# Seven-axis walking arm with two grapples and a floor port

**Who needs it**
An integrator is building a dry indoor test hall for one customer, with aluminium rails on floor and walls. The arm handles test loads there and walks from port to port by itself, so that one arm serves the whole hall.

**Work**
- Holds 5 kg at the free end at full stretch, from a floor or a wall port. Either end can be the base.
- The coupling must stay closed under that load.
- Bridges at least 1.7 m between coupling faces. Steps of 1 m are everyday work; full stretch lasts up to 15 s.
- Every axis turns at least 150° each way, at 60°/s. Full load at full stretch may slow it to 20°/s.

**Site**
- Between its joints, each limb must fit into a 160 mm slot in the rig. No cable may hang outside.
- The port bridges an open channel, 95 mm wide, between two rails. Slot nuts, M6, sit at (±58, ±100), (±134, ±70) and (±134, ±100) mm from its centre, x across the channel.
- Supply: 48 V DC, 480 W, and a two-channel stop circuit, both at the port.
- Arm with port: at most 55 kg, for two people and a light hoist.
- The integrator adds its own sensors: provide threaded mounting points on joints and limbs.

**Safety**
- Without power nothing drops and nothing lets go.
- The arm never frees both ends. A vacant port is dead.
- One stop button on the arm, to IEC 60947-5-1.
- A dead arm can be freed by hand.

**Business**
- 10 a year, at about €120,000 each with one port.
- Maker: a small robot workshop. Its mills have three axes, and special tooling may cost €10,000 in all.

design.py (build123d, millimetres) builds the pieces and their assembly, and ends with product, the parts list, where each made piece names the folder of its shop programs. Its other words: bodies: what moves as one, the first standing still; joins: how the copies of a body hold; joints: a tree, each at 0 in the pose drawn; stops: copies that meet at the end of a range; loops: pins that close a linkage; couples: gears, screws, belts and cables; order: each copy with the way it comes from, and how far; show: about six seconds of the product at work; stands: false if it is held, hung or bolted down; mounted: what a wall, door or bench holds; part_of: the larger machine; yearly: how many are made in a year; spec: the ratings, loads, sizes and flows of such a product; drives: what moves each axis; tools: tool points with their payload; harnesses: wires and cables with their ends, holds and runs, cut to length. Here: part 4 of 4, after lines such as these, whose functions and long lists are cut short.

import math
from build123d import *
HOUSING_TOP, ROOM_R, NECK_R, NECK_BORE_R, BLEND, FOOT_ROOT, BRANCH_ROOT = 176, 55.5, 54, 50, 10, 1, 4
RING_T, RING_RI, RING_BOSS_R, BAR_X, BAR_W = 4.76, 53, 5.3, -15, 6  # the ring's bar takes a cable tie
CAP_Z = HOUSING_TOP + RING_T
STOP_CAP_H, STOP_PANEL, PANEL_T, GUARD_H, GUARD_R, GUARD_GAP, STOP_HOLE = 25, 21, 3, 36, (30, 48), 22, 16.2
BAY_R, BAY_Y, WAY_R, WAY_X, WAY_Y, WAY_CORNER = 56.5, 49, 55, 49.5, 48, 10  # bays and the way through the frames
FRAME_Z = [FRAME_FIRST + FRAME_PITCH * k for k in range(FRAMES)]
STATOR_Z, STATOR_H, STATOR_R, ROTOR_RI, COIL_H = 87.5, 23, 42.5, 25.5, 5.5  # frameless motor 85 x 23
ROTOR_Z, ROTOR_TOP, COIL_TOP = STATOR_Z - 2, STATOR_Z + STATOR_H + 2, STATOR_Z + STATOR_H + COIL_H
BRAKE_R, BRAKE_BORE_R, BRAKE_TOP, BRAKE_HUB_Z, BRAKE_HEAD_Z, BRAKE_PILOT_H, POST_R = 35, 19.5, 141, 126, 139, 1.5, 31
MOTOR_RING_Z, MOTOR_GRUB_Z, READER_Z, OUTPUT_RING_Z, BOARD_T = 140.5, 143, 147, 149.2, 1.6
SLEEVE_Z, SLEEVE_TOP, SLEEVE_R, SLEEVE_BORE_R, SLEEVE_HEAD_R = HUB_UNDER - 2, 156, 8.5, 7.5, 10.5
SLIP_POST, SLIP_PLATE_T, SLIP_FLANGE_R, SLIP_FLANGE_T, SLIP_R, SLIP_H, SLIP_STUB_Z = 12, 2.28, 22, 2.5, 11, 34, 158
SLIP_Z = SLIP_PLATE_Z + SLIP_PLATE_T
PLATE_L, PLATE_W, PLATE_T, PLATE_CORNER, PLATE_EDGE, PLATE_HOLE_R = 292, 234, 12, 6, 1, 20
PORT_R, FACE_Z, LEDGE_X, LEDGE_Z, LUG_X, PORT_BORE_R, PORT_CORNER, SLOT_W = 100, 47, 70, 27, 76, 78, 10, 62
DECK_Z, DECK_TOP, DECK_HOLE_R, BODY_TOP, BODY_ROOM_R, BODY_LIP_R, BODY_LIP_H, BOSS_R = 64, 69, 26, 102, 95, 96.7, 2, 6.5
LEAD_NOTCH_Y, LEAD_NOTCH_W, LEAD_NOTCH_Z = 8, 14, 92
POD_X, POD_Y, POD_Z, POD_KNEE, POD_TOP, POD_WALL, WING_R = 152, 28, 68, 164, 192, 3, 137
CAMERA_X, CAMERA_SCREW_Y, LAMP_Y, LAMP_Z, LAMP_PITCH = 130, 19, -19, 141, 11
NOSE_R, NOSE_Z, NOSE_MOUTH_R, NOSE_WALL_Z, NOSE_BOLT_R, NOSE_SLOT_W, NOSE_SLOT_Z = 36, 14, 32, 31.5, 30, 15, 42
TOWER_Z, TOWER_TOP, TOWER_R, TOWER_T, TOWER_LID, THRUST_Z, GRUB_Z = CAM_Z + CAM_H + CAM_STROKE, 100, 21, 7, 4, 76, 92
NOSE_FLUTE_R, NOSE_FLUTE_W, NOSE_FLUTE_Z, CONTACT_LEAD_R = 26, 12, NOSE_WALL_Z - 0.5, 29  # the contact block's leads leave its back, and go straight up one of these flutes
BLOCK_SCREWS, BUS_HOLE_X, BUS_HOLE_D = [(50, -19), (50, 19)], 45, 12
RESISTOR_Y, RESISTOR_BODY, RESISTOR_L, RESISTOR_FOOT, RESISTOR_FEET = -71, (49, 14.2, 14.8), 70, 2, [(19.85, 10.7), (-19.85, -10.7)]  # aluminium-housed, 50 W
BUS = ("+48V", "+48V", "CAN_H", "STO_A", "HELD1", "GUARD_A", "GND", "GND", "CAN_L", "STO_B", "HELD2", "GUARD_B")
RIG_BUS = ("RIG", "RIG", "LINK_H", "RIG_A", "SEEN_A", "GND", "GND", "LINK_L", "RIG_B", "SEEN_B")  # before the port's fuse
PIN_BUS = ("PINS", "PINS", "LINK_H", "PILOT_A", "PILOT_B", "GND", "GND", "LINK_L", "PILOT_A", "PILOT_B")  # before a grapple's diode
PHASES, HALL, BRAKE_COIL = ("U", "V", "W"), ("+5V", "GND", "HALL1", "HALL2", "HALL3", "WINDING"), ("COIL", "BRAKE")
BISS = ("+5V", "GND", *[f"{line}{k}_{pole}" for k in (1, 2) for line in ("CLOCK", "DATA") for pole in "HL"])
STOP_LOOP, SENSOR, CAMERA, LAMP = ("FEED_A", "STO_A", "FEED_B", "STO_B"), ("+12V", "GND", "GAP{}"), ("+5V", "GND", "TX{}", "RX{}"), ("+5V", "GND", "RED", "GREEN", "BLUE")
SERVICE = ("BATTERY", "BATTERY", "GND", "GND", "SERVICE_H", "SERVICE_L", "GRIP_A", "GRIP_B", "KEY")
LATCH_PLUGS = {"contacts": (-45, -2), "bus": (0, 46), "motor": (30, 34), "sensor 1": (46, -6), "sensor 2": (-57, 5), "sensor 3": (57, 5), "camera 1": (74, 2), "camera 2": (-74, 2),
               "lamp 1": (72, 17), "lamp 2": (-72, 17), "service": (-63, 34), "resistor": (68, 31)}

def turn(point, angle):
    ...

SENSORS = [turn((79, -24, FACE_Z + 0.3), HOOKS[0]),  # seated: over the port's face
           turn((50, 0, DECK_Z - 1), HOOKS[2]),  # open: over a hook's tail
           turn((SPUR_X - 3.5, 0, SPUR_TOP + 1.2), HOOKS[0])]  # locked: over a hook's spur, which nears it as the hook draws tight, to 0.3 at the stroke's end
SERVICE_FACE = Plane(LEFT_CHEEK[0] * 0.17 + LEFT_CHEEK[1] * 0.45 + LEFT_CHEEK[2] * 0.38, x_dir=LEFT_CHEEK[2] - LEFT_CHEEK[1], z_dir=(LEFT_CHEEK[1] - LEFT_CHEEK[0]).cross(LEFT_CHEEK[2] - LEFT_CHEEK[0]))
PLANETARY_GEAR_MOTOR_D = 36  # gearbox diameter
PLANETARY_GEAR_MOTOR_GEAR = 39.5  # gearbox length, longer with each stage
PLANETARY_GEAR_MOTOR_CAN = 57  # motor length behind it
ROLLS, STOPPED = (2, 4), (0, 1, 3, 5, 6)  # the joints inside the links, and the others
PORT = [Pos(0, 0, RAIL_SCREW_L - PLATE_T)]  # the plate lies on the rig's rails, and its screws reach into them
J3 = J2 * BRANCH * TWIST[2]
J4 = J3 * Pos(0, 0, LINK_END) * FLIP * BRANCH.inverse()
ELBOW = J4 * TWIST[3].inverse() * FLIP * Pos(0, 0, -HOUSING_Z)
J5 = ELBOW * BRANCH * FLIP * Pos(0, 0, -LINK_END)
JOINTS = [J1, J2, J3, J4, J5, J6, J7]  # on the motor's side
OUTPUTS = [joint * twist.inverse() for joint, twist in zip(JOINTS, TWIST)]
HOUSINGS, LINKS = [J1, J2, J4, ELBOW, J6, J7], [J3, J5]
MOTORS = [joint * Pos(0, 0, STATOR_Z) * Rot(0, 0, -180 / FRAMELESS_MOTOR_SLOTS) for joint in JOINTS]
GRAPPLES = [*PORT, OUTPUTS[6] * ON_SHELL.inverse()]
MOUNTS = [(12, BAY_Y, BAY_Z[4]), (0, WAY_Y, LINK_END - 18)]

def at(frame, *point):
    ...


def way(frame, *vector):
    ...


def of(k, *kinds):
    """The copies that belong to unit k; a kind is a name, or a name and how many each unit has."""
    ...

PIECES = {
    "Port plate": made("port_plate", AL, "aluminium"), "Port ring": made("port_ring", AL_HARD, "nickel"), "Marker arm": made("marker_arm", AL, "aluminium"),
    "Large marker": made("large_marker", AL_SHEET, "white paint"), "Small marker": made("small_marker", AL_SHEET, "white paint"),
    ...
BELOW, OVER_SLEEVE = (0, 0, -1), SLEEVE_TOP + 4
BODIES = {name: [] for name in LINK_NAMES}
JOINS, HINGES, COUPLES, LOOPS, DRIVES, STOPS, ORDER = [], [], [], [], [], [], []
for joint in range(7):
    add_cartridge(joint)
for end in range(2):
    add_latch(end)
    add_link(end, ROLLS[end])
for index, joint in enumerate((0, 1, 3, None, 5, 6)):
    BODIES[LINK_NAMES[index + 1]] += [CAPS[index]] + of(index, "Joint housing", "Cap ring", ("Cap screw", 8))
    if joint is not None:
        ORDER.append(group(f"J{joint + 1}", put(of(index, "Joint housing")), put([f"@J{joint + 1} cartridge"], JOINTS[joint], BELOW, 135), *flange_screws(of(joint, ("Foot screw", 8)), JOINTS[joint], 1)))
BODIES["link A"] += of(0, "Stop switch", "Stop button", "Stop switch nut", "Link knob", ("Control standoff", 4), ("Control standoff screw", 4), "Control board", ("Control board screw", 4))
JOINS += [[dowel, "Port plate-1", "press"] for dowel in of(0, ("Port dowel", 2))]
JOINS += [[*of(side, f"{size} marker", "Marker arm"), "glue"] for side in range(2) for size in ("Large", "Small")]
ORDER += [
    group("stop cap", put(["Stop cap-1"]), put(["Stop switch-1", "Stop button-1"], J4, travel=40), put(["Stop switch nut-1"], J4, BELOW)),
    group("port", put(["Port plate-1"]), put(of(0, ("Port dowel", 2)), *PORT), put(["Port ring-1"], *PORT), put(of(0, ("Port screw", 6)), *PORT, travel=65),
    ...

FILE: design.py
# ---- Electrics
# 48 V, 10 A: the rig's supply > 10 A fuse and two switches on the port board > contact block of the latched grapple > ideal diode on its latch board > the bus, through all seven sleeves.
# The diode keeps the free grapple's pins dead, and lets each latch board tell whether its own port feeds it. The planner keeps the draw under 480 W, which lifts the level arm and its load at 25 degrees a second.
# The braking energy, 273 W at most, stays in the arm: at 52.7 V a comparator on each latch board switches in a resistor that takes 185 W.
# Stop chain, in two channels of 24 V: the rig's stop and guards > the pins of a latched grapple (PILOT) > the bus (GUARD) > control board > the elbow's button > the bus (STO) > every drive and latch board.
# There channel A gates the drivers' inputs and channel B enables the converters that feed them: either alone stops the motor and closes the brake. Nothing in the arm can feed the chain.
# Each channel also returns through the pins and holds one of the port's switches on, so a vacant port is dead. The rig reads both switches back (SEEN) before each start.
# The bus has two AWG20 wires for each pole, a twisted CAN pair, the four wires of the stop chain, and a line from each grapple to the other that says it is seated, locked and fed.
# The servo CAN ends in the two latch boards. Port (LINK) and service socket each have a CAN link of their own to that board, with 54 V suppressors at its plug: it bears a short to the 48 V bus.
# Each drive board makes 24 V 1 A (brake), 12 V 1 A (gates), 5 V 1 A (Hall sensors, encoders) and 3.3 V (logic) from the bus.
#   Joint motor, 10.5 A, and 19 A at the gear's peak: three half bridges of 100 V FETs, plug J3. Hall sensors and thermistor: J4. Brake, 0.83 A to lift and 0.3 A to hold: a low-side FET, J5.
#   Both encoders: BiSS-C through RS-422 transceivers, with a suppressor on each pair at the plug, J6. On the bench, 24 V on J7 lift the brake of a bare cartridge.
# Each latch board makes 24 V 1 A (motor), 12 V 1 A (sensors), 5 V 1 A and 3.3 V.
#   Latch motor, 1 A to shut and 1.25 A to break loose: DRV8871, J3. Seated, open and locked sensors: J4 to J6. Cameras, 0.3 A each: serial, J7 and J8. Lamp strips: J9 and J10.
#   Service socket: J11. Braking resistor, 3.5 A: J12.
# The control board makes 5 V 1 A and 3.3 V. It can open the stop chain, and leads it through the button's two break contacts, J3.
# The rig's rescue pendant plugs into either grapple's service socket. It brings a 48 V 2 A battery, a two-channel hold-to-run grip that feeds the stop chain, and a key.
#   While the grip is held, the one joint chosen on it lifts its brake, with its windings shorted, so that it sinks at a few degrees a second. The key lets the last latched grapple open.
POWER, SIGNAL = "AWG20 PTFE flex", "AWG26 PTFE flex"
LINES = {"orange": ("STO_A", "RIG_A", "PILOT_A", "GRIP_A"), "violet": ("STO_B", "RIG_B", "PILOT_B", "GRIP_B"), "blue": ("HELD1", "SEEN_A", "KEY"), "white": ("HELD2", "SEEN_B"),
         "brown": ("GUARD_A",), "grey": ("GUARD_B",)}
BUS_WIRES = {**dict.fromkeys(("+48V", "RIG", "PINS"), (f"{POWER} red", 5)), "GND": (f"{POWER} black", 5), **{net: (f"{SIGNAL} {colour}", 0.01) for colour, nets in LINES.items() for net in nets}}
SERVICE_WIRES = BUS_WIRES | {"BATTERY": (f"{SIGNAL} red", 0.6), "GND": (f"{SIGNAL} black", 0.6)}
CAN_PAIR = {"kind": "2x0.14 twisted pair robot cable", "d": 1.8}
CAN_CORES = {f"{link}_{pole}": colour for link in ("CAN", "LINK", "SERVICE") for pole, colour in (("H", "yellow"), ("L", "green"))}
CROSSED = {"HELD1": "HELD2", "HELD2": "HELD1"}  # once in the arm, as each latch board speaks on the first line and listens on the second
COLOURS = ("red", "black", "yellow", "green", "blue", "white", "orange", "violet", "brown", "grey")
FREE = dict(phases=60, Hall=56, brake=45, encoder=65, cap=80, sleeve=201, slip_ring=95, link_sleeve=136, neck=104, grapple=214, roll=143, control=65, link_end=105, elbow_in=200, elbow_out=175,
            link_far=142, link_near=105, stop_board=105, stop_cap=205, nose=40, deck=122, motor_end=80, motor=100, sensor1=95, sensor2=65, sensor3=85, camera=148, lamp=125, notch=42, service=150,
            supply=120, resistor_end=115, resistor=92)  # free lengths between plugs and holds
LACED = ("grapple", "roll", "elbow_in", "elbow_out", "link_far", "link_near", "stop_cap")  # wires that twist in a sleeve stay loose
TIE_OFF, BUS_R, ELBOW_PAIR = 6.5, 2.5, (BAR_X, 0, HOUSING_TOP - 4.3)
HARNESSES = []


def socket(board, k, ref, **more):
    return {"board": f"{board} board-{k + 1}", "ref": f"J{ref}", **more}


def outlet(copy, kind, frame, point, out, row=(0, 1, 0), **more):
    return {"on": copy, "by": kind, "at": at(frame, *point), "out": way(frame, *out), "row": way(frame, *row), **more}


def stretch(length, frame, *points):
    return {"free": length, "points": [at(frame, *point) for point in points]}


def back(route):
    return [{**leg, "points": leg["points"][::-1]} if "free" in leg else leg for leg in route[::-1]]


def signal_wires(amps):
    return [(f"{SIGNAL} {colour}", amps if k < 2 else 0.01) for k, colour in enumerate(COLOURS)]


def add_harness(name, after, route, nets=BUS, wires=None, crossed=False):
    """A route is an end, stretches and holds in turn, and the other end."""
    holds = {f"h{k}": hold for k, hold in enumerate(route[2:-1:2], 1)}
    runs = [{"via": [start, FREE[leg["free"]], *leg["points"], end], **({"cover": "ties"} if leg["free"] in LACED else {})} for start, leg, end in zip(["a", *holds], route[1::2], [*holds, "b"])]
    singles, cores = [], []
    for pin, net in enumerate(nets, 1):
        if net in CAN_CORES:
            cores.append([net, str(pin), str(pin), CAN_CORES[net], 0.05])
        elif crossed and net in CROSSED:
            singles.append([f"{net}>{CROSSED[net]}", f"a.{pin}", f"b.{nets.index(CROSSED[net]) + 1}", *BUS_WIRES[net]])
        else:
            singles.append([net, f"a.{pin}", f"b.{pin}", *(wires[pin - 1] if wires else BUS_WIRES[net])])
    HARNESSES.append({"name": name, "after": after, "ends": {"a": route[0], "b": route[-1]}, "holds": holds, "runs": runs, "wires": singles,
                      "cables": [{**CAN_PAIR, "from": "a", "to": "b", "cores": cores}] if cores else []})


def staked(copy, frame, point, along):
    return {"by": "glue", "on": copy, "at": at(frame, *point), "along": way(frame, *along)}


def link_tie(i, mount):
    x, y, z = MOUNTS[mount]
    return {"tie": f"Tie mount-{2 * i + mount + 1}", "at": at(LINKS[i], x, y - TIE_OFF, z), "along": way(LINKS[i], 0, 0, 1), "after": f"@J{ROLLS[i] + 1} cartridge"}


def slip_ring_leads(k, part, frame, z, side):
    return outlet(f"Slip ring {part}-{ROLLS.index(k) + 1}", "lead", frame, (0, 0, z), (0, 0, side), pitch=0.4)


def through_joint(k):
    """From a slip ring, or from the drive board and a tie, down the sleeve to the bush in the output flange."""
    f = JOINTS[k]
    bush = {"by": f"Cable bush-{k + 1}", "at": at(f, 0, 0, SLEEVE_Z + 4), "along": way(f, 0, 0, 1)}
    if k in ROLLS:
        return [slip_ring_leads(k, "rotor", OUTPUTS[k], SLIP_STUB_Z, -1), stretch("link_sleeve", f), bush]
    tie = {"tie": cap_ring(f), "at": at(f, BAR_X, -8, CAP_Z + BUS_R), "along": way(f, 0, 1, 0), "after": cap_ring(f)}
    return [socket("Drive", k, 1, fitted_in_place=True), stretch("cap", f, (-37, -4, 192), (-35, -20, 196), (-24, -32, 190), (-16, -22, 184)), tie,
            stretch("sleeve", f, (-13, 10, 188), (-3, 14, 191), (0, 3, 180), (0, 0, 160), (0, 0, 126)), bush]


def cap_ring(frame):
    return f"Cap ring-{[h is frame for h in HOUSINGS].index(True) + 1}"


def branch_socket(k, **more):
    return socket("Drive", k, 2, after=cap_ring(JOINTS[k]), **more)


def to_branch(k, **more):
    return [stretch("neck", JOINTS[k], (85, 0, 112), (68, 0, 128), (56, 0, 144), (48, 0, 159)), branch_socket(k, **more)]


def to_latch(k):
    return [stretch("grapple", GRAPPLES[k], (8, 6, 214), (36, 26, 194), (48, 52, 155), (15, 58, 135), (0, 47, 115)), socket("Latch", k, 2)]


def up_link(i):
    return [socket("Drive", ROLLS[i], 2), stretch("roll", LINKS[i], (49, 0, 175), (42, 8, 207), (20, 35, 255)), link_tie(i, 0)]

def elbow_plug(side, **more):
    """Half of an in-line pair, which is tied under the cap ring's bar and not built into it"""
    return outlet(cap_ring(ELBOW), "Micro-Fit 2x6", ELBOW, ELBOW_PAIR, (0, side, 0), (1, 0, 0), after=cap_ring(ELBOW), **more)


def wire_cartridge(k):
    f, motor, after = JOINTS[k], MOTORS[k] * Pos(0, 0, -STATOR_Z), f"Drive board screw-{3 * k + 1}"
    lead_r, lead_top = 38.5, COIL_TOP + 14

    def around(length, *points):
        return stretch(length, f, *[turn((r, 0, z), a) for r, a, z in points])

    tips = {str(pin): at(f, *turn((lead_r, 0, lead_top), a)) for pin, a in enumerate((160, 180, 200), 1)}
    add_harness(f"J{k + 1} phases", after, [outlet(f"Stator leads-{k + 1}", "lead", f, (-lead_r, 0, lead_top), (-1, 0, 2), pins=tips), around("phases", (42, 172, 146), (42, 145, 155)), socket("Drive", k, 3)],
                PHASES, [(f"AWG16 PTFE {colour}", 10.5) for colour in COLOURS])
    add_harness(f"J{k + 1} Hall", after, [outlet(f"Stator leads-{k + 1}", "lead", motor, (lead_r, 0, COIL_TOP + 2.5), (0, 0, 1), pitch=1.2), around("Hall", (41, -14, 131), (42, -42, 137)), socket("Drive", k, 4)],
                HALL, signal_wires(0.03))  # the sixth wire is from the winding's thermistor, whose other lead is spliced to the sensors' ground
    add_harness(f"J{k + 1} brake", after, [outlet(f"Brake body-{k + 1}", "lead", f * Rot(0, 0, 80), (BRAKE_R, 0, BRAKE_TOP - 5), (1, -1, 0), (0, 0, 1)), around("brake", (43, 58, 135)), socket("Drive", k, 5)],
                BRAKE_COIL, signal_wires(0.3))
    add_harness(f"J{k + 1} encoder", after, [outlet(f"Encoder reader-{k + 1}", "lead", f * Rot(0, 0, 285), (BRAKE_R, 0, READER_Z + BOARD_T / 2), (1, -1, 0)),
                                             around("encoder", (44, 258, 142), (43, 232, 137)), socket("Drive", k, 6)], BISS, signal_wires(0.15))


def wire_latch(k):
    g, name, after, terminals = GRAPPLES[k], f"Latch {'AB'[k]}", f"Latch board screw-{4 * k + 1}", TOWER_TOP + PLANETARY_GEAR_MOTOR_GEAR + PLANETARY_GEAR_MOTOR_CAN + 6
    body, can = f"{('Bright', 'White')[k]} latch body-1", PLANETARY_GEAR_MOTOR_D / 2
    tags = {pin: at(g, side * (RESISTOR_L / 2 - 2), RESISTOR_Y, DECK_TOP + RESISTOR_BODY[2] / 2 + 2) for pin, side in (("1", -1), ("2", 1))}
    add_harness(f"{name} contacts", after, [outlet(f"Contact block-{k + 1}", "lead", g, (0, -CONTACT_LEAD_R, NOSE_WALL_Z), (0, 0, 1), (1, 0, 0), pitch=0.4),
                                            stretch("nose", g, (0, -35, 49)), staked(body, g, (0, BUS_HOLE_D / 2 - BUS_HOLE_X - BUS_R, DECK_Z + 2.5), (0, 0, 1)),
                                            stretch("deck", g, (-12, -42, 105), (-38, -18, 122)), socket("Latch", k, 1, fitted_in_place=True)], PIN_BUS)
    add_harness(f"{name} motor", after, [outlet(f"Latch motor-{k + 1}", "solder", g, (0, 0, terminals), (0, -2, 1), (1, 0, 0), pitch=23.6), stretch("motor_end", g, (3, -32, 190)),
                                         staked(f"Latch motor-{k + 1}", g, turn((can + 1.2, 0, 160), -50), (1, 1, -1)), stretch("motor", g, (30, 22, 128)), socket("Latch", k, 3)], ("M1", "M2"), signal_wires(1))
    add_harness(f"{name} resistor", after, [outlet(f"Braking resistor-{k + 1}", "solder", g, (0, RESISTOR_Y, DECK_TOP + RESISTOR_BODY[2]), (0, 0, 1), (1, 0, 0), pins=tags),
                                            stretch("resistor_end", g, (-8, -52, 135)), staked(f"Latch gearbox-{k + 1}", g, turn((can + 1.6, 0, 128), -40), (1, 1.2, 0)),
                                            stretch("resistor", g, (55, 22, 122)), socket("Latch", k, 12)], ("+48V", "DUMP"), [(f"{POWER} {colour}", 3.5) for colour in ("red", "brown")])
    for i, (x, y, z) in enumerate(SENSORS, 1):
        plug_x, plug_y = LATCH_PLUGS[f"sensor {i}"]
        add_harness(f"{name} sensor {i}", after, [outlet(f"Latch sensor-{3 * k + i}", "lead", g, (x, y, z + 28), (0, 0, 1), pitch=1), stretch(f"sensor{i}", g, ((x + plug_x) / 2, (y + plug_y) / 2, 112)),
                                                  socket("Latch", k, 3 + i, keyed="label")], [net.format(i) for net in SENSOR], signal_wires(0.02))
    add_harness(f"{name} service", after, [outlet(f"Service socket-{k + 1}", "JST GH 9", g * Location(SERVICE_FACE), (0, 0, -5), BELOW, (1, 0, 0)),
                                           stretch("service", g, (-116, -16, 122), (-112, 6, 108), (-102, 9, 96), (-84, 14, 98), (-70, 30, 108)), socket("Latch", k, 11)],
                SERVICE, [SERVICE_WIRES.get(net) for net in SERVICE])
    for i, side in enumerate((1, -1)):
        copy, notch = 2 * k + i + 1, [(side * 106, LEAD_NOTCH_Y, LEAD_NOTCH_Z + 6), (side * 84, LEAD_NOTCH_Y, LEAD_NOTCH_Z + 7)]
        add_harness(f"{name} camera {i + 1}", after, [outlet(f"Camera-{copy}", "JST GH 4", g, (side * (CAMERA_X + 8), 8, POD_Z + POD_WALL + 22), (0, 0, 1)),
                                                      stretch("camera", g, (side * 128, 10, 140), *[(x, y + 2.5, z) for x, y, z in notch]), socket("Latch", k, 7 + i)],
                    [net.format(i + 1) for net in CAMERA], signal_wires(0.3))
        add_harness(f"{name} lamp {i + 1}", after, [outlet(f"Lamp strip-{copy}", "JST GH 5", g, (side * (POD_X - POD_WALL - 5), LAMP_Y, LAMP_Z), (-side, 0, 0), (0, 0, 1)),
                                                    stretch("lamp", g, (side * 122, -15, 165), (side * 110, -5, 140), (side * 109, 3, 102)),
                                                    staked(body, g, (side * (BODY_ROOM_R + 2), LEAD_NOTCH_Y - 2.5, LEAD_NOTCH_Z + 1.5), (-side, 0, 0)),
                                                    stretch("notch", g, (side * 84, 11, 98), (side * 76, 16, 101)), socket("Latch", k, 9 + i)],
                    LAMP, signal_wires(0.04))


for joint in range(7):
    wire_cartridge(joint)
for end in range(2):
    wire_latch(end)
BEYOND = [to_latch(0), to_branch(0), to_branch(1, fitted_in_place=True), [stretch("elbow_in", ELBOW, (0, 3, 50), (-10, 32, 120), (-15, 36, 155)), elbow_plug(1)],
          to_branch(5, fitted_in_place=True), to_branch(6), to_latch(1)]
for joint, beyond in enumerate(BEYOND):
    add_harness(f"J{joint + 1} bus", f"Cable bush-{joint + 1}", through_joint(joint) + beyond, crossed=joint == 6)
for joint in ROLLS:
    add_harness(f"J{joint + 1} slip ring", f"Drive board screw-{3 * joint + 1}",
                [socket("Drive", joint, 1), stretch("slip_ring", JOINTS[joint], (-35, 0, 215), (-18, 0, 234)), slip_ring_leads(joint, "stator", JOINTS[joint], SLIP_Z + SLIP_H, 1)])
add_harness("Supply", "Port board screw-1", [socket("Port", 0, 1), stretch("supply", *PORT, (0, -16, -13), (0, -40, -11)), {"by": "open", "at": at(*PORT, 0, -PLATE_W / 2, -5), "out": way(*PORT, 0, 1, 0)}], RIG_BUS)
add_harness("Control in", "@J3 cartridge", [*up_link(0), stretch("control", J3, (3, 33, 325)), socket("Control", 0, 1)])
add_harness("Control out", "@J3 cartridge", [socket("Control", 0, 2), stretch("control", J3, (0, 35, 490)), link_tie(0, 1), stretch("link_end", J4, (76, -24, 122), (58, -6, 140), (48, -1, 158)), branch_socket(3)])
add_harness("Link B bus", "@J5 cartridge", [elbow_plug(-1, mates="J4 bus.b"), stretch("elbow_out", ELBOW, (-8, -38, 160), (20, -25, 142), (56, -8, 134), (78, -26, 116)), link_tie(1, 1), stretch("link_far", J5),
                                            staked("Link shell-3", J5, (8, WAY_Y - BUS_R, FRAME_Z[7]), BELOW), stretch("link_near", J5), *back(up_link(1))])
add_harness("Stop button", "@J3 cartridge", [socket("Control", 0, 3), stretch("stop_board", J3, (20, 17, 448), (10, 33, 495)), {**link_tie(0, 1), "at": at(J3, 4, WAY_Y - TIE_OFF + 1, MOUNTS[1][2])},
                                             stretch("stop_cap", J4, (76, -28, 112), (58, -9, 130), (50, -12, 146), (50, -15, 160), (36, -16, 172), (30, 18, 190), (24, 4, 189)),
                                             outlet("Stop switch-1", "JST GH 4", J4, (7, 0, CAP_Z + STOP_PANEL - 13), (1, 0, 0))], STOP_LOOP, signal_wires(0.01))

REACH_OUT = {"J1": -170, "J2": 25, "J3": 70, "J4": 30, "J5": -54, "J6": -30, "J7": -90}  # the free end swings over the base, as in a step to another port
product = {
    "name": "Seven-axis walking arm with two grapples and its floor port",
    "yearly": 10,
    "pieces": PIECES, "bodies": BODIES, "joins": JOINS, "joints": HINGES, "couples": COUPLES, "loops": LOOPS, "stops": STOPS, "drives": DRIVES, "order": ORDER, "harnesses": HARNESSES,
    "tools": [{"on": "Coupling ring-2", "at": at(GRAPPLES[1], 0, 0, FACE_Z), "payload_kg": 5}],
    "stands": False, "mounted": ["Port plate-1", *of(0, ("Rail screw", 12))], "part_of": "test rig of aluminium rails",
    "show": [{"move": REACH_OUT, "seconds": 4.3}, {"move": dict.fromkeys(REACH_OUT, 0), "seconds": 4.3}],
    "spec": {"grams": 41000, "volts": 48, "watts": 480},
}
